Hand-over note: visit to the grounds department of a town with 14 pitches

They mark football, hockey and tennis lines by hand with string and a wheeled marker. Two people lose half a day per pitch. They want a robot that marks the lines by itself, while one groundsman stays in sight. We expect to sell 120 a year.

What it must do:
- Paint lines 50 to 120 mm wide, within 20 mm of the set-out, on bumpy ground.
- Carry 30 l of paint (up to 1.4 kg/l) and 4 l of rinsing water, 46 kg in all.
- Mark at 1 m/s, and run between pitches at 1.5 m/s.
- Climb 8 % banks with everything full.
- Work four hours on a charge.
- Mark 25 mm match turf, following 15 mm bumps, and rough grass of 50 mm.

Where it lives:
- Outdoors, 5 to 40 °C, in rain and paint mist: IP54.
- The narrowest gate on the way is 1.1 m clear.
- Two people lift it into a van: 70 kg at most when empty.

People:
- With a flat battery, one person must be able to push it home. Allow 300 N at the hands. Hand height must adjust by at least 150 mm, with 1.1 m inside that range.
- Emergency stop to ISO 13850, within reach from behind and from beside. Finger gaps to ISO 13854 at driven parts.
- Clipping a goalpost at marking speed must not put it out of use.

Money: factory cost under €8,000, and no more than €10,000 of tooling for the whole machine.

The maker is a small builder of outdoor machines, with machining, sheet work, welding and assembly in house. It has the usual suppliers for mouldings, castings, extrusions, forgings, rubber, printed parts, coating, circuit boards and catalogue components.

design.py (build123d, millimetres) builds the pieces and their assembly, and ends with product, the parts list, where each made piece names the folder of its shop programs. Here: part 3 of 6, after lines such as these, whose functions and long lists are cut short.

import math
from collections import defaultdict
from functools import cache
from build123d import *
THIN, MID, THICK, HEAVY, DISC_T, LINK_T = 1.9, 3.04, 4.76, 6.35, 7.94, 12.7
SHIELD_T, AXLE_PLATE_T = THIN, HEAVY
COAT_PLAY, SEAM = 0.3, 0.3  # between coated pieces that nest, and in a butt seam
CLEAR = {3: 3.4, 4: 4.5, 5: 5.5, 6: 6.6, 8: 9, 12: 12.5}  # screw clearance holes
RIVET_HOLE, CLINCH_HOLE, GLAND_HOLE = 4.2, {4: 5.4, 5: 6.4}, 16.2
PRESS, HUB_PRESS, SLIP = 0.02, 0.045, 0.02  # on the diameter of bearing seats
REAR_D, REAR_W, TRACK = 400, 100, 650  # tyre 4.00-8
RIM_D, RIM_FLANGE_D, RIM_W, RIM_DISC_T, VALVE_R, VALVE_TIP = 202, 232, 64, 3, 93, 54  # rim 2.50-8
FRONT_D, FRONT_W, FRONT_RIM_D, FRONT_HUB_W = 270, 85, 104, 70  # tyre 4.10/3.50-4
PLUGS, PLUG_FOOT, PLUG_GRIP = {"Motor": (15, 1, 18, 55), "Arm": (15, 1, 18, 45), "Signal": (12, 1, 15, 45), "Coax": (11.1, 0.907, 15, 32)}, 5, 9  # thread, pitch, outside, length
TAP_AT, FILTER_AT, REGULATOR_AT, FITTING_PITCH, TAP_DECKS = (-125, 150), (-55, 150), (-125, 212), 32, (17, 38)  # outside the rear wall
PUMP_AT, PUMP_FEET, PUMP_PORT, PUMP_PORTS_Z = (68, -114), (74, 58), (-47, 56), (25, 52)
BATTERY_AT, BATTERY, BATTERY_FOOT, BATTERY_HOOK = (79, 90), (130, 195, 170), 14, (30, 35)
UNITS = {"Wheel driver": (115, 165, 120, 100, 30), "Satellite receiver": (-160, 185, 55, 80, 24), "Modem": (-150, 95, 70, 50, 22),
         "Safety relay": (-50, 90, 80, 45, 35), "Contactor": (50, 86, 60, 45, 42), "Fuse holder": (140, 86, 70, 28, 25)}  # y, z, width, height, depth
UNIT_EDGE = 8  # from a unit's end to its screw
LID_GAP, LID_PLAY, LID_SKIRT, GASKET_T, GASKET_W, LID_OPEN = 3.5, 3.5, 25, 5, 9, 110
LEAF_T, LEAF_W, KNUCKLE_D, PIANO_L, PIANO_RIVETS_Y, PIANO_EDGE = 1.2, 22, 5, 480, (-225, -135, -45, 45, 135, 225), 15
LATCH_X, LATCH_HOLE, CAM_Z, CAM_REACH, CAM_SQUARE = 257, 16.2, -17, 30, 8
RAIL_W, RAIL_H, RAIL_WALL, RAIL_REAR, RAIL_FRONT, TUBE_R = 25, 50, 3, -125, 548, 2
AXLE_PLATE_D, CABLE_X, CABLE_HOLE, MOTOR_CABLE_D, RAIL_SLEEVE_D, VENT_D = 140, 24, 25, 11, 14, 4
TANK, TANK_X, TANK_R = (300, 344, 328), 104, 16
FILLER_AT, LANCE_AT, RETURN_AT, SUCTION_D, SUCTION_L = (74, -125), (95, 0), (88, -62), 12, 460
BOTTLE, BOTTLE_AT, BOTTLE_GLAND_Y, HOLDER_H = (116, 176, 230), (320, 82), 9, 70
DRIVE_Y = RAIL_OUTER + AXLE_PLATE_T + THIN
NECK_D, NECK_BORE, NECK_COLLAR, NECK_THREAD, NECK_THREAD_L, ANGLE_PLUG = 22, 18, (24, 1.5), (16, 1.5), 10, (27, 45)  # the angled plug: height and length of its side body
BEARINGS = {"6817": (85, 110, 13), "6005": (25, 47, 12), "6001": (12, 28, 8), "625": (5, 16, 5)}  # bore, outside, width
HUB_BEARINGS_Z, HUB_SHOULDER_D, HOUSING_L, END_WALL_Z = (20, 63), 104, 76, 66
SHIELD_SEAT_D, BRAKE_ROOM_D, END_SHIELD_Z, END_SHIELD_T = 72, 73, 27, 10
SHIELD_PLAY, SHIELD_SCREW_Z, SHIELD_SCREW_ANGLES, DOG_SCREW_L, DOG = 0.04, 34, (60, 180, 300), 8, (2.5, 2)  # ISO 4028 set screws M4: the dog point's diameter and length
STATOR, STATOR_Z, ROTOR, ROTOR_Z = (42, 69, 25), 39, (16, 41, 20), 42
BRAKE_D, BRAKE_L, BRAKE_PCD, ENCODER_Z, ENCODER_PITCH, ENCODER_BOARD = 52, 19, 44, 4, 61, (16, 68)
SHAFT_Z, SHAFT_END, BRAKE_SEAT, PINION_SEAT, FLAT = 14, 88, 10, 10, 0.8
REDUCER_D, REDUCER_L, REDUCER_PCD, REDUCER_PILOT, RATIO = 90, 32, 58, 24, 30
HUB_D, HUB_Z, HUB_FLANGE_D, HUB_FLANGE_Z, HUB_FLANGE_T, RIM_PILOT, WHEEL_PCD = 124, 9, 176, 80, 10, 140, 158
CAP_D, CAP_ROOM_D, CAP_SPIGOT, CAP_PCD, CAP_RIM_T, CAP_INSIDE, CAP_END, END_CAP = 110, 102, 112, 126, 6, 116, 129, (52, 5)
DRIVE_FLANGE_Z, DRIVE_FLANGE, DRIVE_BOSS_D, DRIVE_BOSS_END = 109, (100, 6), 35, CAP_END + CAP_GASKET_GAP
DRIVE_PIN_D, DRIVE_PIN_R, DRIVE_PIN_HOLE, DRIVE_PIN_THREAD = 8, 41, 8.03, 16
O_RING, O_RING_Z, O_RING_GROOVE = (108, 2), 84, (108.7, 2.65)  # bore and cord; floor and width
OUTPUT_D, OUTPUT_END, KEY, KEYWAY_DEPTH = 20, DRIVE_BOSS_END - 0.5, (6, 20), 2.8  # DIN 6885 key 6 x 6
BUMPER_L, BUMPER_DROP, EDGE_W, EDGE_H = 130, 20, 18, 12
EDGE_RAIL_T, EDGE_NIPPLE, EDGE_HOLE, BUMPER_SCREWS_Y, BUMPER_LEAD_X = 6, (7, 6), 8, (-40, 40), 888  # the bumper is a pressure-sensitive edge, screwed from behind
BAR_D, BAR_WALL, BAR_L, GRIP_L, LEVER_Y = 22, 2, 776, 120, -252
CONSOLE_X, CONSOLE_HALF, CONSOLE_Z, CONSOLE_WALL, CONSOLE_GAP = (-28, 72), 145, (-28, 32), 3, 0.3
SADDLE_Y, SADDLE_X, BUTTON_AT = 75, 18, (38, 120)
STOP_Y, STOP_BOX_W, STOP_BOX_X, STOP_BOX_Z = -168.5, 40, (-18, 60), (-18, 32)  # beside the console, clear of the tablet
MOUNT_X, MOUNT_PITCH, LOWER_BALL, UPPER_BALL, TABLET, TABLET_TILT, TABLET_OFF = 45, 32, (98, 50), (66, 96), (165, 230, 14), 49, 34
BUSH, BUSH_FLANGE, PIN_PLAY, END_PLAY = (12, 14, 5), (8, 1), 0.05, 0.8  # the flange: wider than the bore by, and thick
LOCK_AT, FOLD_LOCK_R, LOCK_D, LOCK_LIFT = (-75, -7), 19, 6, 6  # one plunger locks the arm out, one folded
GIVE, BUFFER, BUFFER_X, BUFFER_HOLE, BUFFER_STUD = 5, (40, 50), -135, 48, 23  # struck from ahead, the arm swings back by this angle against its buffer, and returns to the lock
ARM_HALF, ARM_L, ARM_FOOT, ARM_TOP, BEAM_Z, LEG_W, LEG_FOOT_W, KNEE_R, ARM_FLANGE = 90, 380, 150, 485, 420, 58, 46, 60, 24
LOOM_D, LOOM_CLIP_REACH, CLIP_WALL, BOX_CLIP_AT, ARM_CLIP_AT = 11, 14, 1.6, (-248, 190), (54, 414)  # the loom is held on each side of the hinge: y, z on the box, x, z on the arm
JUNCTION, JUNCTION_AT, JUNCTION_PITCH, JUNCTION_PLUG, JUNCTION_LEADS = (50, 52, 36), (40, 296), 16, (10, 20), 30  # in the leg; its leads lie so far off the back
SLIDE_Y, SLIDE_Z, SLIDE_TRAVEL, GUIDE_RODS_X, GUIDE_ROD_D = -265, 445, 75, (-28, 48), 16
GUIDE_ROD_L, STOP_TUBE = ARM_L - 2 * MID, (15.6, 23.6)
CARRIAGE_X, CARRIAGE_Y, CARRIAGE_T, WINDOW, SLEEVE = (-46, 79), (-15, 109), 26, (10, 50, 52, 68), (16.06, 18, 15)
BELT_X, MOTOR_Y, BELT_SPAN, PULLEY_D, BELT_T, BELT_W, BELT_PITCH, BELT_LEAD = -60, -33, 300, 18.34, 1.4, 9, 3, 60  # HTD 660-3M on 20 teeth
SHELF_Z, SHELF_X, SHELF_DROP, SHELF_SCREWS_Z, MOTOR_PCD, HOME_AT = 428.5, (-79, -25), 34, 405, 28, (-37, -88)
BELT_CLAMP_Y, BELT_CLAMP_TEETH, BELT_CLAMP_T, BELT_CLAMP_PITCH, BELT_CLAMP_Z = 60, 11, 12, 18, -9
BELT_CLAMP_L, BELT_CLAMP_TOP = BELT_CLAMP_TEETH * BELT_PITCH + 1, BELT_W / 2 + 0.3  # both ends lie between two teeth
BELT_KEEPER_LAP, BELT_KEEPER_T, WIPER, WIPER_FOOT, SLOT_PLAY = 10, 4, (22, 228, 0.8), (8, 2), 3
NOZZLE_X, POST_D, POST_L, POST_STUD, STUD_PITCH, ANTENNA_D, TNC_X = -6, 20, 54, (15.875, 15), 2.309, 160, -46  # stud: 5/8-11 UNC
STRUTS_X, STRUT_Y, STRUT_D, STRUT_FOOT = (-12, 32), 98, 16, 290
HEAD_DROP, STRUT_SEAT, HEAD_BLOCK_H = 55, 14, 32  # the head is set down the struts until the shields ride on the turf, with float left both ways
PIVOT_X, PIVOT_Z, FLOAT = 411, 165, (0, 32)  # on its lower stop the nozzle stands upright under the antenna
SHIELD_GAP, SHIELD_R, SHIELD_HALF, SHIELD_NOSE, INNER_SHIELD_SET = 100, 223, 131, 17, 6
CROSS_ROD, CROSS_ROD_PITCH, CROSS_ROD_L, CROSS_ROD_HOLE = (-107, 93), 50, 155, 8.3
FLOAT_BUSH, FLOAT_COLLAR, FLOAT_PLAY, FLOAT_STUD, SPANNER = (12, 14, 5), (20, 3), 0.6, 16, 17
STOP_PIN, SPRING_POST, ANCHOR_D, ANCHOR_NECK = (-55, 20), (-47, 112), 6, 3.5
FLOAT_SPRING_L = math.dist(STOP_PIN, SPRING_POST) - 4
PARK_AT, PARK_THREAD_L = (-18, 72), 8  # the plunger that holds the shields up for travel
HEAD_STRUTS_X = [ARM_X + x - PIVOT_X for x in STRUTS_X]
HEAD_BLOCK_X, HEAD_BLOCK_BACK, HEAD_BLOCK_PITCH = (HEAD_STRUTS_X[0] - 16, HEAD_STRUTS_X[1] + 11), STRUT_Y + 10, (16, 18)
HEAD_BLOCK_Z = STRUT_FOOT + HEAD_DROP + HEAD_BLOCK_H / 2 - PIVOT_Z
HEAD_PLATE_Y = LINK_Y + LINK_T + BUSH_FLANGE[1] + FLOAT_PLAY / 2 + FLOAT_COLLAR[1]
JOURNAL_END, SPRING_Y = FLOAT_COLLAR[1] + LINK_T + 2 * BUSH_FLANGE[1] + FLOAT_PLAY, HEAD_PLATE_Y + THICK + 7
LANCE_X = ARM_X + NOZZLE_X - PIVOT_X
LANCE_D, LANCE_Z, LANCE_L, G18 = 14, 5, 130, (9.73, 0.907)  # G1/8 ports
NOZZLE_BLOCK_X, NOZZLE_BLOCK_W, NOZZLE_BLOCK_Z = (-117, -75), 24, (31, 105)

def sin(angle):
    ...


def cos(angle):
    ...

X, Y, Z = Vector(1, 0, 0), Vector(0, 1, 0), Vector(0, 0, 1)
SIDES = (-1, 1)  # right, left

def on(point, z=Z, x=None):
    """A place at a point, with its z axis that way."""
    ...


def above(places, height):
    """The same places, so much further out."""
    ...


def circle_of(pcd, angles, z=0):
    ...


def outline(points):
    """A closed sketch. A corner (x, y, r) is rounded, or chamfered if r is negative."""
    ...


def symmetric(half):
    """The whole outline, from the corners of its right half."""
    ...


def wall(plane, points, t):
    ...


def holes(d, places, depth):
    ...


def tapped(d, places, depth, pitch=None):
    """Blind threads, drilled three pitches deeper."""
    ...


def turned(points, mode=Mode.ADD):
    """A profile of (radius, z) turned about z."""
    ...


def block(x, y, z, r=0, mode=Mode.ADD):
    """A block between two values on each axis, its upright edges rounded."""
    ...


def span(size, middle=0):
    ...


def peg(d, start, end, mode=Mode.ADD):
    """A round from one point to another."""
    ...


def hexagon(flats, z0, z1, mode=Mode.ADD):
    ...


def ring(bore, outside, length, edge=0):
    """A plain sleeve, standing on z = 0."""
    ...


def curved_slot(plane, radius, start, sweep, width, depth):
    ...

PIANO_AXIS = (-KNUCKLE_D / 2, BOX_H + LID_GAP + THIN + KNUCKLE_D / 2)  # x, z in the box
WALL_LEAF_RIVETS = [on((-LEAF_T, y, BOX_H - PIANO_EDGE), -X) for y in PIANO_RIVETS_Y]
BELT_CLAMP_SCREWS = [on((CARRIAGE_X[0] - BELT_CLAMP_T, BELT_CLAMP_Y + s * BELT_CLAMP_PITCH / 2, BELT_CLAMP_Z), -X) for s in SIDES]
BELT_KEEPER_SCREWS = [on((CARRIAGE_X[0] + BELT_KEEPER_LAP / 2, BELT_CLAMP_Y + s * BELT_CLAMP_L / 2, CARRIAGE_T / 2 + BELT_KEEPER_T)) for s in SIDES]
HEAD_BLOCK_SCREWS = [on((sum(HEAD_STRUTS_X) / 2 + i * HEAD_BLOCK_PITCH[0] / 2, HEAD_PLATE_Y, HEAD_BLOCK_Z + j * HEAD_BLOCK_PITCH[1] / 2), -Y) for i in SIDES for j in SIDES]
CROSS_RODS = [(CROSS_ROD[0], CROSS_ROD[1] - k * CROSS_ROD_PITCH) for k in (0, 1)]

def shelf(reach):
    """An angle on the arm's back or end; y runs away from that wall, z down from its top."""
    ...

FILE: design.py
@cache
def make_idler_shelf():
    reach = ARM_L - MID + MOTOR_Y - BELT_SPAN
    with BuildPart() as part:
        shelf(reach + 14)
        with BuildSketch():
            with Locations((sum(SHELF_X) - BELT_X, reach)):
                SlotCenterToCenter(5, CLEAR[5], rotation=90)  # tensions the belt
        extrude(amount=MID, mode=Mode.SUBTRACT)
    return part.part


@cache
def make_guide_rod():
    with BuildPart() as part:
        turned([(0, 0), (GUIDE_ROD_D / 2, 0, -0.5), (GUIDE_ROD_D / 2, GUIDE_ROD_L, -0.5), (0, GUIDE_ROD_L)])
        tapped(6, [(0, 0, 0), (0, 0, GUIDE_ROD_L)], 15)
    return part.part


@cache
def make_strut():
    """The head's block slides on its lower end, between the shoulder and a washer."""
    seat, shoulder, length = (STRUT_SEAT - 0.1) / 2, HEAD_DROP + HEAD_BLOCK_H, SLIDE_Z - CARRIAGE_T / 2 - STRUT_FOOT
    with BuildPart() as part:
        turned([(0, 0), (seat, 0, -0.5), (seat, shoulder), (STRUT_D / 2, shoulder), (STRUT_D / 2, length, -0.5), (0, length)])
        tapped(6, [(0, 0, 0), (0, 0, length)], 16)
    return part.part


@cache
def make_inner_stop():
    return ring(*STOP_TUBE, -MID - SLIDE_Y - CARRIAGE_Y[1] - SLIDE_TRAVEL)


@cache
def make_outer_stop():
    return ring(*STOP_TUBE, ARM_L - MID + SLIDE_Y + CARRIAGE_Y[0] - SLIDE_TRAVEL)

@cache
def make_carriage():
    with BuildPart() as part:
        block(CARRIAGE_X, CARRIAGE_Y, span(CARRIAGE_T))
        block(span(WINDOW[2], WINDOW[0]), span(WINDOW[3], WINDOW[1]), span(CARRIAGE_T), 8, Mode.SUBTRACT)
        holes(SLEEVE[1], [on((x, 0, 0), Y) for x in GUIDE_RODS_X], CARRIAGE_Y[1])
        holes(CLEAR[8], [(NOZZLE_X, 0)], CARRIAGE_T)
        holes(CLEAR[6], [(x, STRUT_Y) for x in STRUTS_X], CARRIAGE_T)
        tapped(4, above(BELT_CLAMP_SCREWS, -BELT_CLAMP_T), 9)
        tapped(4, above(BELT_KEEPER_SCREWS, -BELT_KEEPER_T), 9)
    return part.part


@cache
def make_belt_clamp():
    belt = BELT_X + PULLEY_D / 2
    with BuildPart() as part:
        block((CARRIAGE_X[0] - BELT_CLAMP_T, CARRIAGE_X[0]), span(BELT_CLAMP_L, BELT_CLAMP_Y), (-CARRIAGE_T / 2 - 1, BELT_CLAMP_TOP), 2)
        block((belt, belt + BELT_T), span(BELT_CLAMP_L, BELT_CLAMP_Y), (-BELT_W / 2, BELT_W), mode=Mode.SUBTRACT)
        with BuildSketch(Plane(origin=(belt - 0.3, BELT_CLAMP_Y, -BELT_W / 2))) as pockets:
            with GridLocations(0, BELT_PITCH, 1, BELT_CLAMP_TEETH):
                Circle(0.95)
        extrude(pockets.sketch, amount=2 * BELT_W, mode=Mode.SUBTRACT)  # for the teeth of an HTD 3M belt
        holes(CLEAR[4], BELT_CLAMP_SCREWS, BELT_CLAMP_T)
    return part.part


@cache
def make_belt_keeper():
    """Shuts the clamp's slot over the belt."""
    side, top = CARRIAGE_X[0], CARRIAGE_T / 2
    with BuildPart() as part:
        block((side - BELT_CLAMP_T, side + BELT_KEEPER_LAP), span(BELT_CLAMP_L + BELT_KEEPER_LAP, BELT_CLAMP_Y), (top, top + BELT_KEEPER_T), 2)
        block((side - BELT_CLAMP_T, side - SEAM), span(BELT_CLAMP_L, BELT_CLAMP_Y), (BELT_CLAMP_TOP + 0.2, top), 2)
        holes(CLEAR[4], BELT_KEEPER_SCREWS, BELT_KEEPER_T)
    return part.part


@cache
def make_antenna_post():
    r, top = POST_STUD[0] / 2, POST_L + POST_STUD[1]
    with BuildPart() as part:
        turned([(0, 0), (POST_D / 2, 0, -0.5), (POST_D / 2, POST_L, -0.5), (6.4, POST_L), (6.4, POST_L + 4.15), (r, POST_L + 4.15), (r, top, -1.5), (0, top)])
        tapped(8, [(0, 0, 0)], 16)
    return part.part


# ---------------------------------------------------------------- spray head

@cache
def make_head_block():
    """Slides on both struts; a thumb screw holds it at the height that is set."""
    front = HEAD_PLATE_Y + THICK
    with BuildPart() as part:
        block(HEAD_BLOCK_X, (front, HEAD_BLOCK_BACK), span(HEAD_BLOCK_H, HEAD_BLOCK_Z))
        holes(STRUT_SEAT, [(x, STRUT_Y, HEAD_BLOCK_Z) for x in HEAD_STRUTS_X], HEAD_BLOCK_H)
        holes(5, HEAD_BLOCK_SCREWS, HEAD_BLOCK_BACK - HEAD_PLATE_Y)
        holes(5, [on((HEAD_BLOCK_X[0], STRUT_Y, HEAD_BLOCK_Z), X)], HEAD_STRUTS_X[0] - HEAD_BLOCK_X[0])
    return part.part


@cache
def make_head_bracket():
    plate = Plane(origin=(0, HEAD_PLATE_Y, 0), x_dir=-X, z_dir=Y)
    rear, front, top = -HEAD_BLOCK_X[0], -HEAD_BLOCK_X[1], HEAD_BLOCK_Z + HEAD_BLOCK_H / 2 + 2  # on the plate, x runs backward
    with BuildPart() as part:
        wall(plate, [(-15, -15, 14), (20, -15, 10), (72, -4, 12), (rear, 150, 30), (rear, top, 4), (front, top, 4), (2, 125, 30), (2, 45, 20), (-15, 20, 20)], THICK)
        holes(8.2, [on((0, HEAD_PLATE_Y, 0), Y)], THICK)
        holes(CLEAR[5], HEAD_BLOCK_SCREWS, THICK)
        holes(ANCHOR_D, [on((SPRING_POST[0], HEAD_PLATE_Y, SPRING_POST[1]), Y)], THICK)
        holes(12, [on((PARK_AT[0], HEAD_PLATE_Y, PARK_AT[1]), Y)], THICK)  # M12 x 1.5 for the plunger
        curved_slot(plate, math.hypot(*STOP_PIN), math.degrees(math.atan2(STOP_PIN[1], -STOP_PIN[0])) + FLOAT[0] + 0.2, FLOAT[1] - FLOAT[0] - 0.4, ANCHOR_D + 0.45, THICK)
    return part.part


@cache
def make_float_link():
    """x is forward and y up, from the pivot."""
    (x, high), (_, low) = CROSS_RODS
    with BuildPart() as part:
        wall(Plane.XY, [(39, -15, 14), (x - 12, high + 27, 11), (x - 12, low - 10, 11), (-14, -15, 20)], LINK_T)
        holes(FLOAT_BUSH[1], [(0, 0)], LINK_T)
        holes(8, CROSS_RODS, LINK_T)
        holes(ANCHOR_D, [STOP_PIN], LINK_T)
        holes(LOCK_D + 0.2, [Vector(PARK_AT).rotate(Axis.Z, FLOAT[1])], LINK_T)
    return part.part


@cache
def make_float_pin():
    """From the face of its collar that the bracket's nut draws tight."""
    r, (collar, t) = (FLOAT_BUSH[0] - PIN_PLAY) / 2, FLOAT_COLLAR
    with BuildPart() as part:
        turned([(0, JOURNAL_END), (r, JOURNAL_END, -0.5), (r, t), (collar / 2, t), (collar / 2, 0), (3.1, 0), (3.1, -2), (4, -2), (4, -FLOAT_STUD, -0.8), (0, -FLOAT_STUD)])  # M8, with a relief
        tapped(6, [(0, 0, JOURNAL_END)], 12)
        for s in SIDES:
            block(sorted((s * SPANNER / 2, s * collar)), span(collar), (0, t), mode=Mode.SUBTRACT)  # spanner flats
    return part.part


@cache
def make_shield():
    corner = (SHIELD_HALF, -math.sqrt(SHIELD_R ** 2 - SHIELD_HALF ** 2))
    shoulder = (SHIELD_NOSE * cos(32), SHIELD_NOSE * sin(32))
    with BuildPart() as part:
        with BuildSketch() as fan:
            with BuildLine():
                Line(corner, shoulder)
                ThreePointArc(shoulder, (0, SHIELD_NOSE), (-shoulder[0], shoulder[1]))
                Line((-shoulder[0], shoulder[1]), (-corner[0], corner[1]))
                ThreePointArc((-corner[0], corner[1]), (0, -SHIELD_R), corner)
            make_face()
            fillet(fan.vertices().group_by(Axis.Y)[0], 6)
        extrude(amount=SHIELD_T, dir=Z)
        holes(CROSS_ROD_HOLE, [(0, 0)], SHIELD_T)
        curved_slot(Plane.XY, CROSS_ROD_PITCH, 270 - INNER_SHIELD_SET - 1, 2 * INNER_SHIELD_SET + 2, CROSS_ROD_HOLE, SHIELD_T)  # sets the shield's rake
    return part.part


@cache
def make_nozzle_block():
    with BuildPart() as part:
        block(NOZZLE_BLOCK_X, span(NOZZLE_BLOCK_W), NOZZLE_BLOCK_Z)
        holes(CROSS_ROD_HOLE, [on((x, 0, z), Y) for x, z in CROSS_RODS], NOZZLE_BLOCK_W)
        holes(LANCE_D, [(LANCE_X, 0)], NOZZLE_BLOCK_Z[1])
        holes(5, [on((NOZZLE_BLOCK_X[1], 0, sum(NOZZLE_BLOCK_Z) / 2), X)], NOZZLE_BLOCK_X[1] - LANCE_X)
    return part.part


@cache
def make_nozzle_lance():
    r = (LANCE_D - 0.1) / 2
    with BuildPart() as part:
        turned([(4, 0), (r, 0, -0.5), (r, LANCE_L, -0.5), (4, LANCE_L)])
        tapped(G18[0], [(0, 0, 0), (0, 0, LANCE_L)], 9, G18[1])
    return part.part


@cache
def make_float_spring():
    return ring(7.6, 10, FLOAT_SPRING_L)


# ---------------------------------------------------------------- standard parts

CAP_HEAD = {4: (7, 3), 5: (8.5, 4), 6: (10, 5), 8: (13, 6)}  # ISO 4762: head, key
BUTTON_HEAD = {3: (5.7, 1.65, 2), 4: (7.6, 2.2, 2.5), 5: (9.5, 2.75, 3), 6: (10.5, 3.3, 4), 8: (14, 4.4, 5)}  # ISO 7380: head, height, key
LOCK_NUT = {5: (8, 4.7, 6.2), 6: (10, 5.2, 7), 8: (13, 6.8, 9.2), 12: (18, 10.8, 14.4), 16: (24, 14.8, 19.6)}  # ISO 7040: flats, hexagon, height


@cache
def make_cap_screw(d, length):
    head, key = CAP_HEAD[d]
    with BuildPart() as part:
        turned([(0, -length), (d / 2, -length, -0.12 * d), (d / 2, 0), (head / 2, 0), (head / 2, d, -0.1 * d), (0, d)])
        hexagon(key, 0.45 * d, d, Mode.SUBTRACT)
    return part.part


@cache
def make_button_screw(d, length):
    head, height, key = BUTTON_HEAD[d]
    with BuildPart() as part:
        turned([(0, -length), (d / 2, -length, -0.12 * d), (d / 2, 0), (head / 2, 0), (head / 2, 0.2 * height), (0.42 * head, 0.65 * height), (0.64 * key, height), (0, height)])
        hexagon(key, 0.4 * height, height, Mode.SUBTRACT)
    return part.part


@cache
def make_hex_bolt(d, length, flats, height):
    with BuildPart() as part:
        hexagon(flats, 0, height)
        peg(d, (0, 0, 0), (0, 0, -length))
    return part.part


@cache
def make_set_screw(d, length):
    with BuildPart() as part:
        turned([(0, -length), (d / 2, -length, -0.12 * d), (d / 2, 0), (0, 0)])
        hexagon(d / 2, -0.4 * length, 0, Mode.SUBTRACT)
    return part.part


@cache
def make_dog_screw():
    """From the root of its dog point."""
    top = DOG_SCREW_L - DOG[1]
    with BuildPart() as part:
        turned([(0, -DOG[1]), (DOG[0] / 2, -DOG[1], -0.2), (DOG[0] / 2, 0), (2, 0, -0.4), (2, top, -0.4), (0, top)])
        hexagon(2, top - 2.5, top, Mode.SUBTRACT)
    return part.part


@cache
def make_nut(d, flats, height, collar=0):
    with BuildPart() as part:
        hexagon(flats, 0, height)
        if collar:
            peg(0.9 * flats, (0, 0, height), (0, 0, collar))
        holes(d, [(0, 0)], 2 * height)
    return part.part


def make_lock_nut(d):
    return make_nut(d, *LOCK_NUT[d])


@cache
def make_wing_nut():
    with BuildPart() as part:
        turned([(4, 0), (8, 0), (6.4, 10.4), (4, 10.4)])
        for s in SIDES:
            extrude(Plane.XZ * outline([(s * 6, 3.7), (s * 7.4, 3.7), (s * 15.6, 10.4), (s * 20, 18.4), (s * 13.6, 20.8), (s * 5.5, 10.4)]), amount=1.6, both=True)
    return part.part


@cache
def make_pin(d, length):
    with BuildPart() as part:
        turned([(0, 0), (d / 2, 0, -0.3), (d / 2, length, -0.3), (0, length)])
    return part.part


@cache
def make_cross_rod():
    with BuildPart() as part:
        turned([(0, -CROSS_ROD_L), (4, -CROSS_ROD_L, -0.6), (4, 0, -0.6), (0, 0)])
    return part.part


@cache
def make_rivet(grip):
    with BuildPart() as part:  # a closed-end blind rivet, drawn as a solid one
        turned([(0, 2.4), (2.2, 1.8), (3.5, 0), (2, 0), (2, -grip), (3.5, -grip), (2.2, -grip - 1.8), (0, -grip - 2.4)])
    return part.part


@cache
def make_clinch_nut(d, body):
    with BuildPart() as part:
        turned([(d / 2, -0.9), (CLINCH_HOLE[d] / 2, -0.9), (CLINCH_HOLE[d] / 2, 0), (body / 2, 0), (body / 2, 2), (d / 2, 2)])
    return part.part


@cache
def make_insert():
    with BuildPart() as part:
        turned([(2, -8), (2.5, -8), (2.5, 0), (2, 0)])
    return part.part


@cache
def make_sleeve(bore, outside, length):
    return ring(bore, outside, length)


@cache
def make_inner_ring(name):
    bore, outside, width = BEARINGS[name]
    r = bore / 2 + 0.16 * (outside - bore)
    with BuildPart() as part:
        turned([(bore / 2, 0, -0.3), (r, 0), (r, width), (bore / 2, width, -0.3)])
    return part.part


@cache
def make_outer_ring(name):
    bore, outside, width = BEARINGS[name]
    return ring(bore + 0.32 * (outside - bore) + 0.5, outside, width, 0.3)


@cache
def make_clip(bore, outside, t, mouth):
    with BuildPart() as part:
        turned([(bore / 2, 0), (outside / 2, 0), (outside / 2, t), (bore / 2, t)])
        block((0, outside), span(mouth), (0, t), mode=Mode.SUBTRACT)
    return part.part


@cache
def make_flanged_bush(bore, outside, length):
    rim, t = (bore + BUSH_FLANGE[0]) / 2, BUSH_FLANGE[1]
    with BuildPart() as part:
        turned([(bore / 2, t), (rim, t), (rim, 0), (outside / 2, 0), (outside / 2, t - length, -0.4), (bore / 2, t - length)])
    return part.part


@cache
def make_o_ring():
    with BuildPart() as part:
        Torus((O_RING[0] + O_RING[1]) / 2, O_RING[1] / 2)
    return part.part


@cache
def make_key():
    with BuildPart() as part:
        block((OUTPUT_D / 2 - 3.5, OUTPUT_D / 2 + 2.5), span(KEY[0]), (0, KEY[1]))
    return part.part


@cache
def make_gland():
    with BuildPart() as part:
        turned([(0, -10), (8, -10), (8, 3.5), (10.5, 5.5), (10.5, 19), (7.6, 24), (0, 24)])
        hexagon(19, 0, 3.5)
        holes(9, [(0, 0)], 24)
    return part.part


@cache
def make_wall_socket(kind):
    """A keyed socket, held in a gland's hole by a gland nut."""
    with BuildPart() as part:
        peg(16, (0, 0, -10), (0, 0, 0))
        hexagon(19, 0, 3.5)
        peg(PLUGS[kind][0], (0, 0, 3.5), (0, 0, PLUG_FOOT + PLUG_GRIP))
    return part.part


@cache
def make_plug(kind):
    d, _, outside, length = PLUGS[kind]
    r, neck = outside / 2, PLUG_FOOT + PLUG_GRIP
    with BuildPart() as part:
        turned([(d / 2, PLUG_FOOT), (r, PLUG_FOOT, -0.5), (r, neck + 4), (r - 1, neck + 4), (r - 1, length - 8), (r - 2.5, length), (0, length), (0, neck), (d / 2, neck)])
    return part.part


@cache
def make_angled_plug():
    """Its cable leaves toward +x."""
    (d, _, outside, _), (height, length), neck = PLUGS["Motor"], ANGLE_PLUG, PLUG_FOOT + PLUG_GRIP
    with BuildPart() as part:
        turned([(d / 2, PLUG_FOOT), (outside / 2, PLUG_FOOT, -0.5), (outside / 2, height + outside / 2, -0.5), (0, height + outside / 2), (0, neck), (d / 2, neck)])
        peg(outside - 2, (0, 0, height), (length, 0, height))
    return part.part


@cache
def make_lid_glide():
    r = RIVET_HOLE / 2
    with BuildPart() as part:
        turned([(0, 2), (3, 1.6), (5, 0), (r, 0), (r, -THIN), (r + 0.4, -THIN), (r - 0.6, 0.7 - THIN - LID_PLAY), (0, 0.7 - THIN - LID_PLAY)])
        block(span(1.2), span(10), (-THIN - LID_PLAY, 0), mode=Mode.SUBTRACT)
    return part.part


@cache
def make_grommet(hole, t, blind=False):
    r = hole / 2
    with BuildPart() as part:
        turned([(r - 1.5, -1), (r + 1, -1), (r + 1, 0), (r, 0), (r, t), (r + 1, t), (r + 1, t + 1), (r - 1.5, t + 1)])
        if blind:
            peg(hole, (0, 0, t), (0, 0, t + 1))
    return part.part


@cache
def make_cable_bush():
    r, bore, length = (CABLE_HOLE + 0.3) / 2, (NECK_D - 0.5) / 2, RAIL_W + AXLE_PLATE_T - 0.3
    with BuildPart() as part:  # goes over the drive's socket, and seals the rail round its neck
        turned([(bore, -2), (r + 2, -2), (r + 2, 0), (r, 0), (r, length, -0.6), (bore, length)])
    return part.part


@cache
def make_tube_plug():
    with BuildPart() as part:
        block(span(RAIL_W), span(RAIL_H), (0, 3), TUBE_R)
        block(span(RAIL_W - 2 * RAIL_WALL), span(RAIL_H - 2 * RAIL_WALL), (-12, 0))
        block(span(RAIL_W - 10), span(RAIL_H - 10), (-12, 0), mode=Mode.SUBTRACT)
    return part.part


# ---------------------------------------------------------------- bought units: wheels and drives

def tyre(d, w, rim_d, rim_w, lip):
    r, bead = d / 2, rim_d / 2
    skin = [(bead, -rim_w / 2), (bead + lip, -rim_w / 2), (bead + 0.36 * (r - bead), -w / 2, 14), (r - 7, -w / 2, 0.3 * w), (r + 0.5, 0, 60)]
    air = [(bead, 7 - rim_w / 2), (bead + lip + 3, 7 - rim_w / 2), (bead + 0.42 * (r - bead), 6 - w / 2, 10), (r - 16, 6 - w / 2, 0.22 * w), (r - 10, 0, 50)]
    for section, mode in ((skin, Mode.ADD), (air, Mode.SUBTRACT)):
        turned([*section, *[(p[0], -p[1], *p[2:]) for p in reversed(section[:-1])]], mode)
    with Locations((0, 0, 0)):
        Cylinder(r, w, mode=Mode.INTERSECT)


@cache
def make_rear_tyre():
    with BuildPart() as part:
        tyre(REAR_D, REAR_W, RIM_D, RIM_W, (RIM_FLANGE_D - RIM_D) / 2)
        for s in SIDES:
            with BuildSketch(Plane.XY.offset(s * 12)):
                with PolarLocations(REAR_D / 2, 36, start_angle=2.5 * s):
                    Rectangle(20, 9)
            extrude(amount=s * REAR_W, mode=Mode.SUBTRACT)  # shoulder blocks of the turf tread
    return part.part


@cache
def make_rear_rim():
    bead, lip, w, t = RIM_D / 2, RIM_FLANGE_D / 2, RIM_W / 2, 2.5
    disc = DRIVE_Y + HUB_FLANGE_Z + HUB_FLANGE_T - TRACK / 2
    with BuildPart() as part:
        turned([(bead, -w), (lip, -w), (lip, -w - 6), (lip - t, -w - 6), (lip - t, -w - t), (bead - t, -w - t, 4), (bead - t, disc - 10), (HUB_FLANGE_D / 2 + 2, disc), (RIM_PILOT / 2 + 0.05, disc),
                (RIM_PILOT / 2 + 0.05, disc + RIM_DISC_T), (HUB_FLANGE_D / 2 + 3, disc + RIM_DISC_T), (bead - t, disc - 6), (bead - t, w + t, 4), (lip - t, w + t), (lip - t, w + 6), (lip, w + 6), (lip, w), (bead, w)])
        holes(CLEAR[6], circle_of(WHEEL_PCD, range(30, 360, 60), disc), RIM_DISC_T)
        peg(7, (0, -VALVE_R, disc - 2), (0, -VALVE_R, VALVE_TIP))  # bent valve, standing clear for the air chuck
    return part.part


@cache
def make_front_tyre():
    with BuildPart() as part:
        tyre(FRONT_D, FRONT_W, FRONT_RIM_D, 56, 16)
        for z in (-18, -6, 6, 18):
            turned([(FRONT_D / 2 - 6, z - 1.5), (FRONT_D, z - 1.5), (FRONT_D, z + 1.5), (FRONT_D / 2 - 6, z + 1.5)], Mode.SUBTRACT)  # ribs
    return part.part


@cache
def make_front_rim():
    _, outside, width = BEARINGS["6001"]
    bead, hub, seat = FRONT_RIM_D / 2, FRONT_HUB_W / 2, (outside - 2 * PRESS) / 2
    half = [(bead, 28), (bead + 16, 28), (bead + 16, 33), (bead - 4, 33, 3), (bead - 6, 4, 3), (21, 4, 3), (19, hub), (seat, hub), (seat, hub - width), (12, hub - width)]
    with BuildPart() as part:
        turned([*half, *[(p[0], -p[1], *p[2:]) for p in reversed(half)]])
    return part.part


@cache
def make_stator():
    bore, outside, length = STATOR
    with BuildPart() as part:
        turned([(bore / 2 + 2, 0), (outside / 2 - 3, 0, 2), (outside / 2 - 3, 3), (outside / 2, 3), (outside / 2, length - 2), (outside / 2 - 3, length - 2), (outside / 2 - 3, length, 1.5),
                (bore / 2 + 2, length), (bore / 2 + 2, length - 2), (bore / 2, length - 2), (bore / 2, 3), (bore / 2 + 2, 3)])
    return part.part


def d_bore(d, z0, z1):
    """The hole for a shaft with a flat."""
    with BuildSketch() as hole:
        Circle(d / 2)
        with Locations((d - FLAT + 0.01, 0)):
            Rectangle(d, d, mode=Mode.SUBTRACT)
    extrude(Plane.XY.offset(z0) * hole.sketch, amount=z1 - z0, mode=Mode.SUBTRACT)


@cache
def make_brake():
    with BuildPart() as part:
        turned([(8, 0), (BRAKE_D / 2, 0, -1), (BRAKE_D / 2, BRAKE_L), (8, BRAKE_L), (8, 16), (18.5, 16), (18.5, 12.5), (8, 12.5)])
        holes(CLEAR[3], circle_of(BRAKE_PCD, (60, 180, 300)), BRAKE_L)
        holes(6.2, circle_of(BRAKE_PCD, (60, 180, 300)), 3)
    return part.part


@cache
def make_brake_disc():
    with BuildPart() as part:
        turned([(0, 6), (7.5, 6), (7.5, 12.7), (18, 12.7), (18, 15.8), (7.5, 15.8), (7.5, 17.5), (0, 17.5)])
        d_bore(BRAKE_SEAT, 0, BRAKE_L)
    return part.part


@cache
def make_reducer():
    with BuildPart() as part:
        turned([(9.5, -1.5), (REDUCER_PILOT / 2 - 0.01, -1.5), (REDUCER_PILOT / 2 - 0.01, 0), (REDUCER_D / 2, 0), (REDUCER_D / 2, REDUCER_L, -1.5), (12.6, REDUCER_L), (12.6, REDUCER_L - 3),
                (23.1, REDUCER_L - 3), (23.1, 14.5), (9.5, 14.5)])
        holes(CLEAR[5], circle_of(REDUCER_PCD, (45, 135, 225, 315)), REDUCER_L)
        holes(9.5, circle_of(REDUCER_PCD, (45, 135, 225, 315), REDUCER_L), 5)
    return part.part


@cache
def make_reducer_input():
    with BuildPart() as part:
        turned([(0, 1), (9.4, 1), (9.4, 14), (5, 14), (5, 22), (0, 22)])
        d_bore(PINION_SEAT, 0, SHAFT_END - HOUSING_L + 0.5)
    return part.part


@cache
def make_reducer_output():
    shoulder, key, end = DRIVE_FLANGE_Z - HOUSING_L, DRIVE_FLANGE_Z + 0.5 - HOUSING_L, OUTPUT_END - HOUSING_L
    with BuildPart() as part:
        turned([(0, 22.5), (5.3, 22.5), (5.3, 14.6), (23, 14.6), (23, REDUCER_L - 3.1), (12.5, REDUCER_L - 3.1), (12.5, shoulder), (OUTPUT_D / 2 - 0.01, shoulder), (OUTPUT_D / 2 - 0.01, end, -0.2), (0, end)])
        block((OUTPUT_D / 2 - 3.5, OUTPUT_D), span(KEY[0] - PRESS), (key, key + KEY[1]), mode=Mode.SUBTRACT)
        holes(8, [(0, 0, end)], 18)
    return part.part


@cache
def make_spacer_post():
    length = END_SHIELD_Z - ENCODER_Z
    with BuildPart() as part:
        hexagon(5, 0, length)
        peg(3, (0, 0, 0), (0, 0, -6))
        holes(3, [(0, 0, length)], 8)
    return part.part


@cache
def make_slide_motor():
    with BuildPart() as part:
        turned([(0, -98), (15, -98, 2), (15, -84), (17.5, -84), (17.5, -34), (18, -34), (18, 0, -0.5), (8, 0), (8, 2), (4.05, 2), (4.05, -10), (0, -10)])
        holes(3, circle_of(MOTOR_PCD, (45, 135, 225, 315)), 7)
    return part.part


@cache
def make_motor_shaft():
    with BuildPart() as part:
        turned([(0, -9.9), (4, -9.9), (4, 24, -0.5), (0, 24)])
        block((3, 5), span(8), (5, 24), mode=Mode.SUBTRACT)
    return part.part


def pulley_body(bore, hub):
    r, w = PULLEY_D / 2, BELT_W / 2 + 1
    turned([(bore / 2, -w - 1 - hub), (7.5, -w - 1 - hub), (7.5, -w - 1), (12, -w - 1), (12, -w), (r, -w), (r, w), (12, w), (12, w + 1), (bore / 2, w + 1)])
    with BuildSketch(Plane.XY.offset(-w)) as gaps:
        with PolarLocations(r - 0.3, BELT_LEAD // BELT_PITCH):
            Circle(0.9)
    extrude(gaps.sketch, amount=2 * w, mode=Mode.SUBTRACT)


@cache
def make_drive_pulley():
    with BuildPart() as part:
        pulley_body(8, 7)
        holes(3, [on((8, 0, -10), X)], 6)
    return part.part


@cache
def make_idler():
    with BuildPart() as part:
        pulley_body(9.1, 1)
    return part.part


@cache
def make_idler_axle():
    foot = SHELF_Z - SLIDE_Z
    with BuildPart() as part:
        turned([(2.6, foot), (6, foot), (6, -7.6), (4.5, -7.6), (4.5, 6.6), (6, 6.6), (6, 8), (2.6, 8)])
    return part.part


@cache
def make_belt():
    with BuildPart() as part:  # drawn without its teeth
        with BuildSketch():
            SlotCenterToCenter(BELT_SPAN, PULLEY_D + 2 * BELT_T, rotation=90)
            SlotCenterToCenter(BELT_SPAN, PULLEY_D, rotation=90, mode=Mode.SUBTRACT)
        extrude(amount=BELT_W / 2, both=True)
    return part.part


# ---------------------------------------------------------------- bought units: hardware

@cache
def make_wall_leaf():
    """From the hinge's axis."""
    with BuildPart() as part:
        block((KNUCKLE_D / 2 - LEAF_T, KNUCKLE_D / 2), span(PIANO_L), (-LEAF_W - 8, 0))
        peg(KNUCKLE_D, (0, -PIANO_L / 2, 0), (0, PIANO_L / 2, 0))
        for y in range(-200, 201, 80):
            block(span(8), span(40.4, y), (-4.5, 4), mode=Mode.SUBTRACT)
        peg(2.4, (0, -PIANO_L / 2, 0), (0, PIANO_L / 2, 0))
        holes(RIVET_HOLE, [Pos(-PIANO_AXIS[0], 0, -PIANO_AXIS[1]) * p for p in WALL_LEAF_RIVETS], 3)
    return part.part


@cache
def make_lid_leaf():
    low = -KNUCKLE_D / 2
    with BuildPart() as part:
        block((3, LEAF_W + 4), span(PIANO_L), (low, low + LEAF_T))
        for y in range(-200, 201, 80):
            block((0, 4), span(40, y), (low, low + LEAF_T))
            peg(KNUCKLE_D, (0, y - 20, 0), (0, y + 20, 0))
        holes(2.5, [on((0, 0, 0), Y)], PIANO_L)
        holes(RIVET_HOLE, [(PIANO_EDGE + 1 - PIANO_AXIS[0], y, low) for y in PIANO_RIVETS_Y], 3)
    return part.part


@cache
def make_latch_body():
    with BuildPart() as part:
        turned([(5.55, -13), (8, -13), (8, 0), (14, 0), (14, 3), (11, 6), (5.55, 6)])
    return part.part


@cache
def make_latch_handle():
    cam = CAM_Z - THIN
    with BuildPart() as part:
        turned([(0, cam + MID), (6.5, cam + MID), (6.5, -13.1), (5.5, -13.1), (5.5, 6.1), (10, 6.1), (9, 40, 3), (0, 40)])
        block(span(CAM_SQUARE), span(CAM_SQUARE), (cam + 0.2, cam + MID))
        extrude(Plane.XZ * outline([(0, 28), (0, 38), (-80, 36, 20), (-104, 31, 2), (-103, 26, 2), (-78, 30, 20)]), amount=7, both=True)
        holes(5, [(0, 0, cam)], 12)
    return part.part


def star_grip(d, z0, z1, lobes):
    with BuildSketch(Plane.XY.offset(z0)) as star:
        Circle(d / 2)
        with PolarLocations(0.6 * d, lobes):
            Circle(0.17 * d, mode=Mode.SUBTRACT)
    extrude(star.sketch, amount=z1 - z0)


@cache
def make_star_knob():
    with BuildPart() as part:
        turned([(0, -16), (4, -16, -0.8), (4, 0), (9, 0), (8, 14), (15, 22), (0, 22)])
        star_grip(44, 22, 35, 7)
    return part.part


@cache
def make_thumb_screw():
    with BuildPart() as part:
        turned([(0, -12), (2.5, -12, -0.5), (2.5, 0), (5, 0), (5, 5), (0, 5)])
        star_grip(20, 5, 12, 5)
    return part.part


@cache
def make_plunger_body():
    with BuildPart() as part:
        hexagon(14, 15, 21)
        peg(12, (0, 0, -THICK), (0, 0, 15))
        holes(LOCK_D, [(0, 0)], 21)
        peg(8.6, (0, 0, 1), (0, 0, 3 + LOCK_LIFT), Mode.SUBTRACT)
    return part.part


@cache
def make_plunger_pin():
    r, tip = (LOCK_D - 0.06) / 2, -THICK - LOCK_LIFT
    with BuildPart() as part:
        turned([(0, tip), (r, tip, -0.5), (r, 1), (4.2, 1), (4.2, 3), (r, 3), (r, 21), (7, 21), (7, 29), (12.5, 33, 1), (12.5, 40, 3), (0, 40)])
    return part.part


@cache
def make_short_plunger_body():
    with BuildPart() as part:
        hexagon(17, 0, 6)
        peg(12, (0, 0, -PARK_THREAD_L), (0, 0, 0))
        holes(LOCK_D, [(0, 0)], PARK_THREAD_L)
        peg(8.6, (0, 0, -4), (0, 0, LOCK_LIFT - 2), Mode.SUBTRACT)
    return part.part


@cache
def make_short_plunger_pin():
    r, tip = (LOCK_D - 0.06) / 2, -PARK_THREAD_L - LOCK_LIFT
    with BuildPart() as part:
        turned([(0, tip), (r, tip, -0.5), (r, -4), (4.2, -4), (4.2, -2), (r, -2), (r, 6), (8, 6), (8, 10), (12.5, 13, 1), (12.5, 18, 3), (0, 18)])
    return part.part


@cache
def make_drive_pin_body():
    with BuildPart() as part:
        hexagon(19, 0, 6)
        peg(DRIVE_PIN_THREAD, (0, 0, CAP_INSIDE - CAP_END), (0, 0, 0))
        holes(DRIVE_PIN_D, [(0, 0)], 21)
        peg(11, (0, 0, -8), (0, 0, LOCK_LIFT - 6), Mode.SUBTRACT)
    return part.part


@cache
def make_drive_pin():
    r, tip = (DRIVE_PIN_D - 0.06) / 2, CAP_INSIDE - CAP_END - LOCK_LIFT
    with BuildPart() as part:
        turned([(0, tip), (r, tip, -0.8), (r, -8), (5.4, -8), (5.4, -6), (r, -6), (r, 6), (9, 6), (9, 10), (12.5, 13, 1), (12.5, 19, 3), (0, 19)])
    return part.part


@cache
def make_anchor_pin(length):
    """A grooved pin, from the middle of the neck that takes a spring's hook; drawn as wide as its ridges."""
    r = (ANCHOR_D + 0.05) / 2
    with BuildPart() as part:
        turned([(0, ANCHOR_NECK - length), (r, ANCHOR_NECK - length, -0.5), (r, -1), (1.8, -1), (1.8, 1), (r, 1), (r, ANCHOR_NECK, -0.5), (0, ANCHOR_NECK)])
    return part.part


@cache
def make_buffer():
    with BuildPart() as part:
        turned([(0, -BUFFER_STUD), (4, -BUFFER_STUD, -0.8), (4, 0), (BUFFER[0] / 2, 0), (BUFFER[0] / 2, BUFFER[1], 2), (0, BUFFER[1])])
    return part.part


@cache
def make_sealing_lip(d):
    """One of two lips that meet over a slot. A bar of that diameter turns it up where it stands, and it closes again behind the bar."""
    (width, length, t), (foot, thick), r = WIPER, WIPER_FOOT, d / 2
    with BuildPart() as part:
        wall(Plane.XZ.offset(-length / 2), [(0, 0), (width, 0), (width, thick, 0.5), (width - foot, thick), (width - foot - thick, t), (0, t)], length)
        revolve(Plane.YZ * outline([(r, 0), (r + 3, 0), (r + 3, t), (r + t, 3), (r + t, r - 2), (r, r - 2)]), Axis((0, 0, 0), -Z), 180)
        holes(d, [(0, 0)], d)
    return part.part


@cache
def make_cable_clip(d, reach, screw, count=1):
    """A P-clip under a screw, closed on so many leads side by side; its loop lies toward +y."""
    half = screw + 1
    with BuildPart() as part:
        block(span(2 * half), (-half, reach), (0, CLIP_WALL))
        for k in range(count):
            peg(d + 2 * CLIP_WALL - 0.2, (-half, reach + k * d, CLIP_WALL + d / 2), (half, reach + k * d, CLIP_WALL + d / 2))
        holes(d, [on((0, reach + k * d, CLIP_WALL + d / 2), X) for k in range(count)], half)
        if count > 1:
            block(span(2 * half), (reach, reach + (count - 1) * d), span(d / 2, CLIP_WALL + d / 2), mode=Mode.SUBTRACT)
        holes(CLEAR[screw], [(0, 0)], CLIP_WALL)
    return part.part


@cache
def make_grip():
    r = (BAR_D - 0.6) / 2
    with BuildPart() as part:
        turned([(r, 0), (19, 0), (19, 4), (15, 6), (16, GRIP_L / 2), (15, GRIP_L, 4), (0, GRIP_L), (0, GRIP_L - 3), (r, GRIP_L - 3)])
    return part.part


@cache
def make_lever_clamp():
    """z runs out along the bar; the lever lies toward +x."""
    with BuildPart() as part:
        peg(32, (0, 0, -8), (0, 0, 8))
        block((0, 38), span(16), (-8, 8), 3)
        block((20, 38), span(8.2), (-8, 8), mode=Mode.SUBTRACT)
        peg(4, (30, -8, 0), (30, 8, 0))
        holes(BAR_D, [(0, 0)], 8)
    return part.part


@cache
def make_spray_lever():
    with BuildPart() as part:
        extrude(Plane.XZ * outline([(24, -6, 4), (36, -6, 4), (37, 24, 20), (56, 60, 30), (58, 104, 3), (50, 104, 3), (48, 62, 30), (25, 24, 20)]), amount=4, both=True)
        holes(4.1, [on((30, 0, 0), Y)], 8)
    return part.part

@cache
def make_tablet_arm():
    """Ball base and double socket arm, from the bar's axis."""
    low, high, foot = (Vector(p[0], 0, p[1]) for p in (LOWER_BALL, UPPER_BALL, (MOUNT_X, CONSOLE_Z[1])))
    along = (high - low).normalized()
    with BuildPart() as part:
        peg(48, foot, foot + Z * 10)
        extrude(Plane.XZ * outline([(MOUNT_X - 12, CONSOLE_Z[1] + 8), (MOUNT_X + 20, CONSOLE_Z[1] + 4), (LOWER_BALL[0], LOWER_BALL[1] - 7), (LOWER_BALL[0], LOWER_BALL[1] + 7), (MOUNT_X, CONSOLE_Z[1] + 20, 6)]), amount=7, both=True)
        with BuildSketch(Plane(origin=(low + high) / 2, x_dir=along, z_dir=Y)):
            SlotCenterToCenter((high - low).length, 29)
        extrude(amount=17, both=True)
        peg(10, (low + high) / 2, (low + high) / 2 + Y * 30)
        peg(30, (low + high) / 2 + Y * 26, (low + high) / 2 + Y * 36)  # clamp knob
        with Locations(high):
            Sphere(12.5, mode=Mode.SUBTRACT)
        extrude(Plane.XZ * outline([(high.X + 5, high.Z - 7), (high.X + 6, high.Z + 30), (high.X - 30, high.Z + 30), (high.X - 30, high.Z - 9)]), amount=6.5, both=True, mode=Mode.SUBTRACT)
        holes(5, [foot + Y * (s * MOUNT_PITCH / 2) for s in SIDES], 8)
    return part.part


@cache
def make_tablet_cradle():
    """From its ball; z looks at the operator."""
    with BuildPart() as part:
        Sphere(12.5 + PRESS)
        peg(11, (0, 0, 0), (0, 0, TABLET_OFF - 4))
        peg(56, (0, 0, TABLET_OFF - 10), (0, 0, TABLET_OFF - 4))
        block(span(TABLET[0] + 6), span(120), (TABLET_OFF - 4, TABLET_OFF + TABLET[2] + 2), 4)
        block(span(TABLET[0]), span(120), (TABLET_OFF, TABLET_OFF + TABLET[2]), mode=Mode.SUBTRACT)
        block(span(TABLET[0] - 8), span(120), (TABLET_OFF, TABLET_OFF + TABLET[2] + 2), mode=Mode.SUBTRACT)
    return part.part


@cache
def make_tablet():
    with BuildPart() as part:
        block(span(TABLET[0]), span(TABLET[1]), (0, TABLET[2]), 14)
        fillet(part.edges().group_by(Axis.Z)[-1], 2)
        block(span(TABLET[0] - 30), span(TABLET[1] - 30), (TABLET[2] - 0.8, TABLET[2]), 2, Mode.SUBTRACT)  # screen
    return part.part


# ---------------------------------------------------------------- bought units: paint circuit

def canister(size, r, necks):
    for inset, mode in ((0, Mode.ADD), (2.5, Mode.SUBTRACT)):
        with BuildPart(mode=Mode.PRIVATE) as form:
            block(span(size[0] - 2 * inset), span(size[1] - 2 * inset), (inset, size[2] - inset))
            fillet(form.edges(), r - inset)
        add(form.part, mode=mode)
    for x, y, d, height in necks:
        peg(d, (x, y, size[2] - 2), (x, y, size[2] + height))
        holes(d - 6, [(x, y, size[2])], height + 3)


TANK_NECKS = [(x - TANK_X, y, d, height) for (x, y), d, height in ((FILLER_AT, 38, 24), (LANCE_AT, 51, 30), (RETURN_AT, 22, 18))]


@cache
def make_tank():
    with BuildPart() as part:
        canister(TANK, TANK_R, TANK_NECKS)
    return part.part


@cache
def make_bottle():
    with BuildPart() as part:
        canister(BOTTLE, 16, [(0, 0, 38, 24)])
    return part.part


@cache
def make_screw_cap(neck, depth, bore, crown):
    """From the neck's top; a crown holds a tube."""
    r = neck / 2
    with BuildPart() as part:
        turned([(r, -depth), (r + 3.5, -depth), (r + 3, 5, 2), (0, 5), (0, 0), (r, 0)])
        if crown:
            peg(bore + 10, (0, 0, 4), (0, 0, crown))
            hexagon(bore + 12, crown - 12, crown - 3)
        if bore:
            holes(bore, [(0, 0)], crown + 5)
    return part.part


@cache
def make_bottle_cap():
    """With a gland each for the suction and the return hose."""
    with BuildPart() as part:
        add(make_screw_cap(38, 18, 0, 0))
        for s in SIDES:
            peg(16, (0, s * BOTTLE_GLAND_Y, 4), (0, s * BOTTLE_GLAND_Y, 20))
        holes(8, [(0, s * BOTTLE_GLAND_Y) for s in SIDES], 20)
    return part.part


@cache
def make_elbow(bore, stub):
    """A push-in elbow for 8 mm hose toward -x: on a tube of that bore, or with a G1/8 stub."""
    with BuildPart() as part:
        peg(bore + 6, (0, 0, 0), (0, 0, 30))
        peg(14, (0, 0, 22), (-24, 0, 22))
        if stub:
            peg(G18[0], (0, 0, -stub), (0, 0, 0))
            hexagon(16, 0, 6)
        peg(bore, (0, 0, 0), (0, 0, 0.1 if stub else 14), Mode.SUBTRACT)
        peg(6, (0, 0, -stub), (0, 0, 25), Mode.SUBTRACT)
        peg(8, (0, 0, 22), (-24, 0, 22), Mode.SUBTRACT)
    return part.part


@cache
def make_spray_valve():
    with BuildPart() as part:
        block(span(24), span(24), (-30, 0), 3)
        peg(G18[0], (0, 0, 0), (0, 0, 7))
        peg(12, (0, 0, -16), (-16, 0, -16))
        peg(28, (-15, 0, -16), (-47, 0, -16))  # coil
        holes(G18[0], [(0, 0, -30)], 9)
        holes(4, [(0, 0)], 30)
    return part.part


@cache
def make_nozzle():
    with BuildPart() as part:
        turned([(2.5, 7), (G18[0] / 2, 7), (G18[0] / 2, 0), (8, 0), (8, -22), (15, -22, 2), (15, -42, 2), (6, -42), (5, -55, 2), (0.6, -55), (0.6, -52), (2.5, -48)])
        hexagon(17, -8, 0)
        holes(5, [(0, 0)], 10)
    return part.part


def fitting_foot(height):
    block(span(30), span(FITTING_PITCH + 12), (0, height), 4)
    holes(4, [(0, s * FITTING_PITCH / 2) for s in SIDES], 8)


@cache
def make_changeover_tap():
    """Two three-way balls on one spindle: the lower picks what the pump draws, the upper sends the bypass back there."""
    suction, bypass = TAP_DECKS
    with BuildPart() as part:
        fitting_foot(49)
        peg(14, (0, -30, suction), (0, 30, suction))
        peg(14, (0, 0, suction), (28, 0, suction))
        peg(14, (-28, 0, bypass), (28, 0, bypass))
        peg(14, (0, 0, bypass), (0, 30, bypass))
        peg(12, (0, 0, 49), (0, 0, 59))
        block((-6, 6), (-8, 34), (57, 65), 4)
    return part.part


@cache
def make_filter():
    with BuildPart() as part:
        fitting_foot(40)
        peg(14, (0, 0, TAP_DECKS[0]), (0, 28, TAP_DECKS[0]))
        peg(14, (0, 0, 40), (0, 0, 52))
        peg(36, (12, 0, 22), (48, 0, 22))  # bowl
    return part.part


@cache
def make_regulator():
    with BuildPart() as part:
        fitting_foot(48)
        peg(14, (0, -30, TAP_DECKS[1]), (0, 30, TAP_DECKS[1]))
        peg(14, (0, 0, TAP_DECKS[1]), (28, 0, TAP_DECKS[1]))  # bypass
        peg(24, (0, 0, 48), (0, 0, 74))  # setting knob
        peg(10, (0, 0, 28), (-22, 0, 28))
        peg(40, (-20, 0, 28), (-36, 0, 28))  # gauge
    return part.part


@cache
def make_pump():
    with BuildPart() as part:
        block(span(PUMP_FEET[0] + 18), span(PUMP_FEET[1] + 18), (9, 12), 9)
        for i in SIDES:
            for j in SIDES:
                peg(16, (i * PUMP_FEET[0] / 2, j * PUMP_FEET[1] / 2, 0), (i * PUMP_FEET[0] / 2, j * PUMP_FEET[1] / 2, 10))
        peg(54, (0, -72, 37), (0, 28, 37))
        block(span(62), (28, 72), (10, 66), 8)
        for z in PUMP_PORTS_Z:
            peg(14, (0, PUMP_PORT[1], z), (*PUMP_PORT, z))
        with GridLocations(*PUMP_FEET, 2, 2):
            Hole(2, 8)
    return part.part


# ---------------------------------------------------------------- bought units: electrics

@cache
def make_battery():
    with BuildPart() as part:
        block(span(BATTERY[0]), span(BATTERY[1]), (0, BATTERY[2]))
        fillet(part.edges(), 4)
        for s in SIDES:
            peg(16, (40, s * 70, BATTERY[2]), (40, s * 70, BATTERY[2] + 8))
    return part.part


@cache
def make_unit(name):
    """A boxed unit on the divider: x down, z out of the panel; its terminals stand along its top edge."""
    _, _, width, height, depth = UNITS[name]
    with BuildPart() as part:
        block(span(height), span(width), (0, 9), 3)
        if name == "Contactor":
            peg(height - 4, (0, 0, 9), (0, 0, depth - 8))
            for s in SIDES:
                peg(8, (0, s * 11, depth - 8), (0, s * 11, depth))
        else:
            block((10 - height / 2, height / 2), span(width - 4), (9, depth), 3)
            block((1 - height / 2, 10 - height / 2), span(width - 14), (9, 18))
        if name == "Wheel driver":
            for y in range(-48, 49, 12):
                block((16 - height / 2, height / 2), span(6, y), (depth - 8, depth), mode=Mode.SUBTRACT)
        holes(4, [(0, s * (width / 2 - UNIT_EDGE)) for s in SIDES], 8)
    return part.part


@cache
def make_panel_part(thread, depth, bezel, height):
    """A button, socket or sensor that a nut holds in a panel."""
    with BuildPart() as part:
        turned([(0, -depth), (thread / 2, -depth), (thread / 2, 0), (bezel / 2, 0), (bezel / 2, height, -1), (0.3 * bezel, height), (0.3 * bezel, height + 1), (0, height + 1)])
    return part.part


@cache
def make_stop_button():
    with BuildPart() as part:
        turned([(0, -34), (11, -34), (11, 0), (15, 0), (15, 8), (9, 8), (9, 15), (19, 15, 1), (19, 24, 5), (0, 27)])
    return part.part


@cache
def make_stop_box():
    """From the bar's axis."""
    with BuildPart() as part:  # its clamp's slit and screws are not drawn
        block(STOP_BOX_X, span(STOP_BOX_W), STOP_BOX_Z)
        fillet(part.edges().filter_by(Axis.Y), 6)
        peg(15, (BUTTON_AT[0], 0, STOP_BOX_Z[0]), (BUTTON_AT[0], 0, STOP_BOX_Z[0] - 18))  # gland
        block(span(34, BUTTON_AT[0]), span(STOP_BOX_W - 6), (STOP_BOX_Z[0] + 3, STOP_BOX_Z[1] - 8), 3, Mode.SUBTRACT)
        holes(22, [(BUTTON_AT[0], 0, STOP_BOX_Z[1])], 8)
        holes(5, [(BUTTON_AT[0], 0, STOP_BOX_Z[0])], 18)
        holes(BAR_D, [on((0, 0, 0), Y)], STOP_BOX_W)
    return part.part


@cache
def make_main_switch():
    with BuildPart() as part:
        turned([(0, -36), (11, -36), (11, 0), (22, 0), (22, 8, -2), (0, 8)])
        block(span(8), span(40), (8, 22), 3)
    return part.part


@cache
def make_safety_edge(ends, screws, lead, cap=0):
    """A switching rubber profile along x, on a rail with slot nuts; its lead leaves by a nipple at the back. An end cap reaches past the rail."""
    with BuildPart() as part:
        block((ends[0] + cap, ends[1]), span(EDGE_W), (0, EDGE_RAIL_T))
        profile = symmetric([(EDGE_W / 2, EDGE_RAIL_T / 2), (EDGE_W / 2, EDGE_H, 5)])
        extrude(Plane.YZ.offset(ends[0]) * outline(profile), amount=ends[1] - ends[0], dir=X)
        peg(EDGE_NIPPLE[0], (lead, 0, 0), (lead, 0, -EDGE_NIPPLE[1]))
        holes(5, [(x, 0) for x in screws], EDGE_RAIL_T + 1)
    return part.part


@cache
def make_junction():
    """Drawn with the three sensors' plugs in it."""
    w, h, depth = JUNCTION
    with BuildPart() as part:
        block(span(w), span(h), (0, depth), 3)
        for x in (-JUNCTION_PITCH, 0, JUNCTION_PITCH):
            peg(JUNCTION_PLUG[0], (x, 0, JUNCTION_LEADS), (x, h / 2 + JUNCTION_PLUG[1], JUNCTION_LEADS))
        holes(4, [(s * JUNCTION_PITCH, 0) for s in SIDES], 9)
    return part.part


@cache
def make_home_switch():
    with BuildPart() as part:
        turned([(0, -22), (4, -22), (4, 0, -0.3), (0, 0)])
    return part.part


@cache
def make_antenna():
    r = ANTENNA_D / 2
    with BuildPart() as part:
        with BuildSketch(Plane.XZ):
            with BuildLine():
                Polyline((r, 39), (r, 34), (r - 6, 29), (28, 21), (19, 17), (19, 0), (POST_STUD[0] / 2, 0), (POST_STUD[0] / 2, 17), (0, 17), (0, 64))
                EllipticalCenterArc((0, 39), r, 25, start_angle=0, arc_size=90)
            make_face()
        revolve(axis=Axis.Z)
        peg(14, (TNC_X, 0, 26), (TNC_X, 0, 2))  # TNC socket
    return part.part


@cache
def make_whip():
    with BuildPart() as part:
        turned([(0, -10), (4, -10), (4, 0), (9, 0), (8, 14), (5, 22), (3.5, 122, 2), (0, 122)])
    return part.part


# ---------------------------------------------------------------- where each copy stands, and the order of assembly

at, bodies, joins, plungers = defaultdict(list), defaultdict(list, chassis=[]), [], {}


def stand(piece, place, body):
    at[piece].append(place)
    bodies[body].append(name := f"{piece}-{len(at[piece])}")
    return name


def put(steps, piece, places, way=None, travel=40, body="chassis", join=(), then=None, **words):
    """Places copies of a piece and adds their steps. They come from way, or along their own z; then is a further move on the way out; join: pairs of a copy and a kind of join."""
    names = []
    for place in places if isinstance(places, list) else [places]:
        names.append(stand(piece, place, body))
        joins.extend([names[-1], other, kind] for other, kind in zip(join[::2], join[1::2]))
        step = {"put": [names[-1]], "from": [round(v, 5) for v in (place.z_axis.direction if way is None else way)], "travel": travel, **words}
        if then is not None:
            steps.append({"put": step["put"], "path": [[v * travel for v in step["from"]], list(then)]})
        elif len(names) > 1 and steps[-1]["from"] == step["from"]:
            steps[-1]["put"].append(names[-1])
        else:
            steps.append(step)
    return names if isinstance(places, list) else names[0]


def put_unit(steps, parts, place, way=None, travel=40):
    """The parts of one bought unit go in together: (piece, body, and its joins)."""
    names = [stand(piece, place, body) for piece, body, *_ in parts]
    joins.extend([name, other, kind] for name, (_, _, *join) in zip(names, parts) for other, kind in zip(join[::2], join[1::2]))
    steps.append({"put": names, "from": [round(v, 5) for v in (place.z_axis.direction if way is None else way)], "travel": travel})
    return names


def put_group(steps, name, group, way, travel):
    steps += [{"group": name, "steps": group}, {"put": ["@" + name], "from": [round(v, 5) for v in way], "travel": travel}]


def put_plunger(steps, face, carrier, body, lift=0, kind="Plunger"):
    """An index plunger on a plate's face, with a lock nut unless it has a collar; lift: how far its pin stands drawn back."""
    if kind == "Plunger":
        put(steps, "Plunger nut", face, body=carrier)
    names = [stand(f"{kind} pin", face * Pos(0, 0, lift), body), stand(f"{kind} body", face, carrier)]
    steps.append({"put": names, "from": [round(v, 5) for v in face.z_axis.direction], "travel": 40})
    plungers[body] = names


def within(frame, places):
    return [frame * p for p in places]
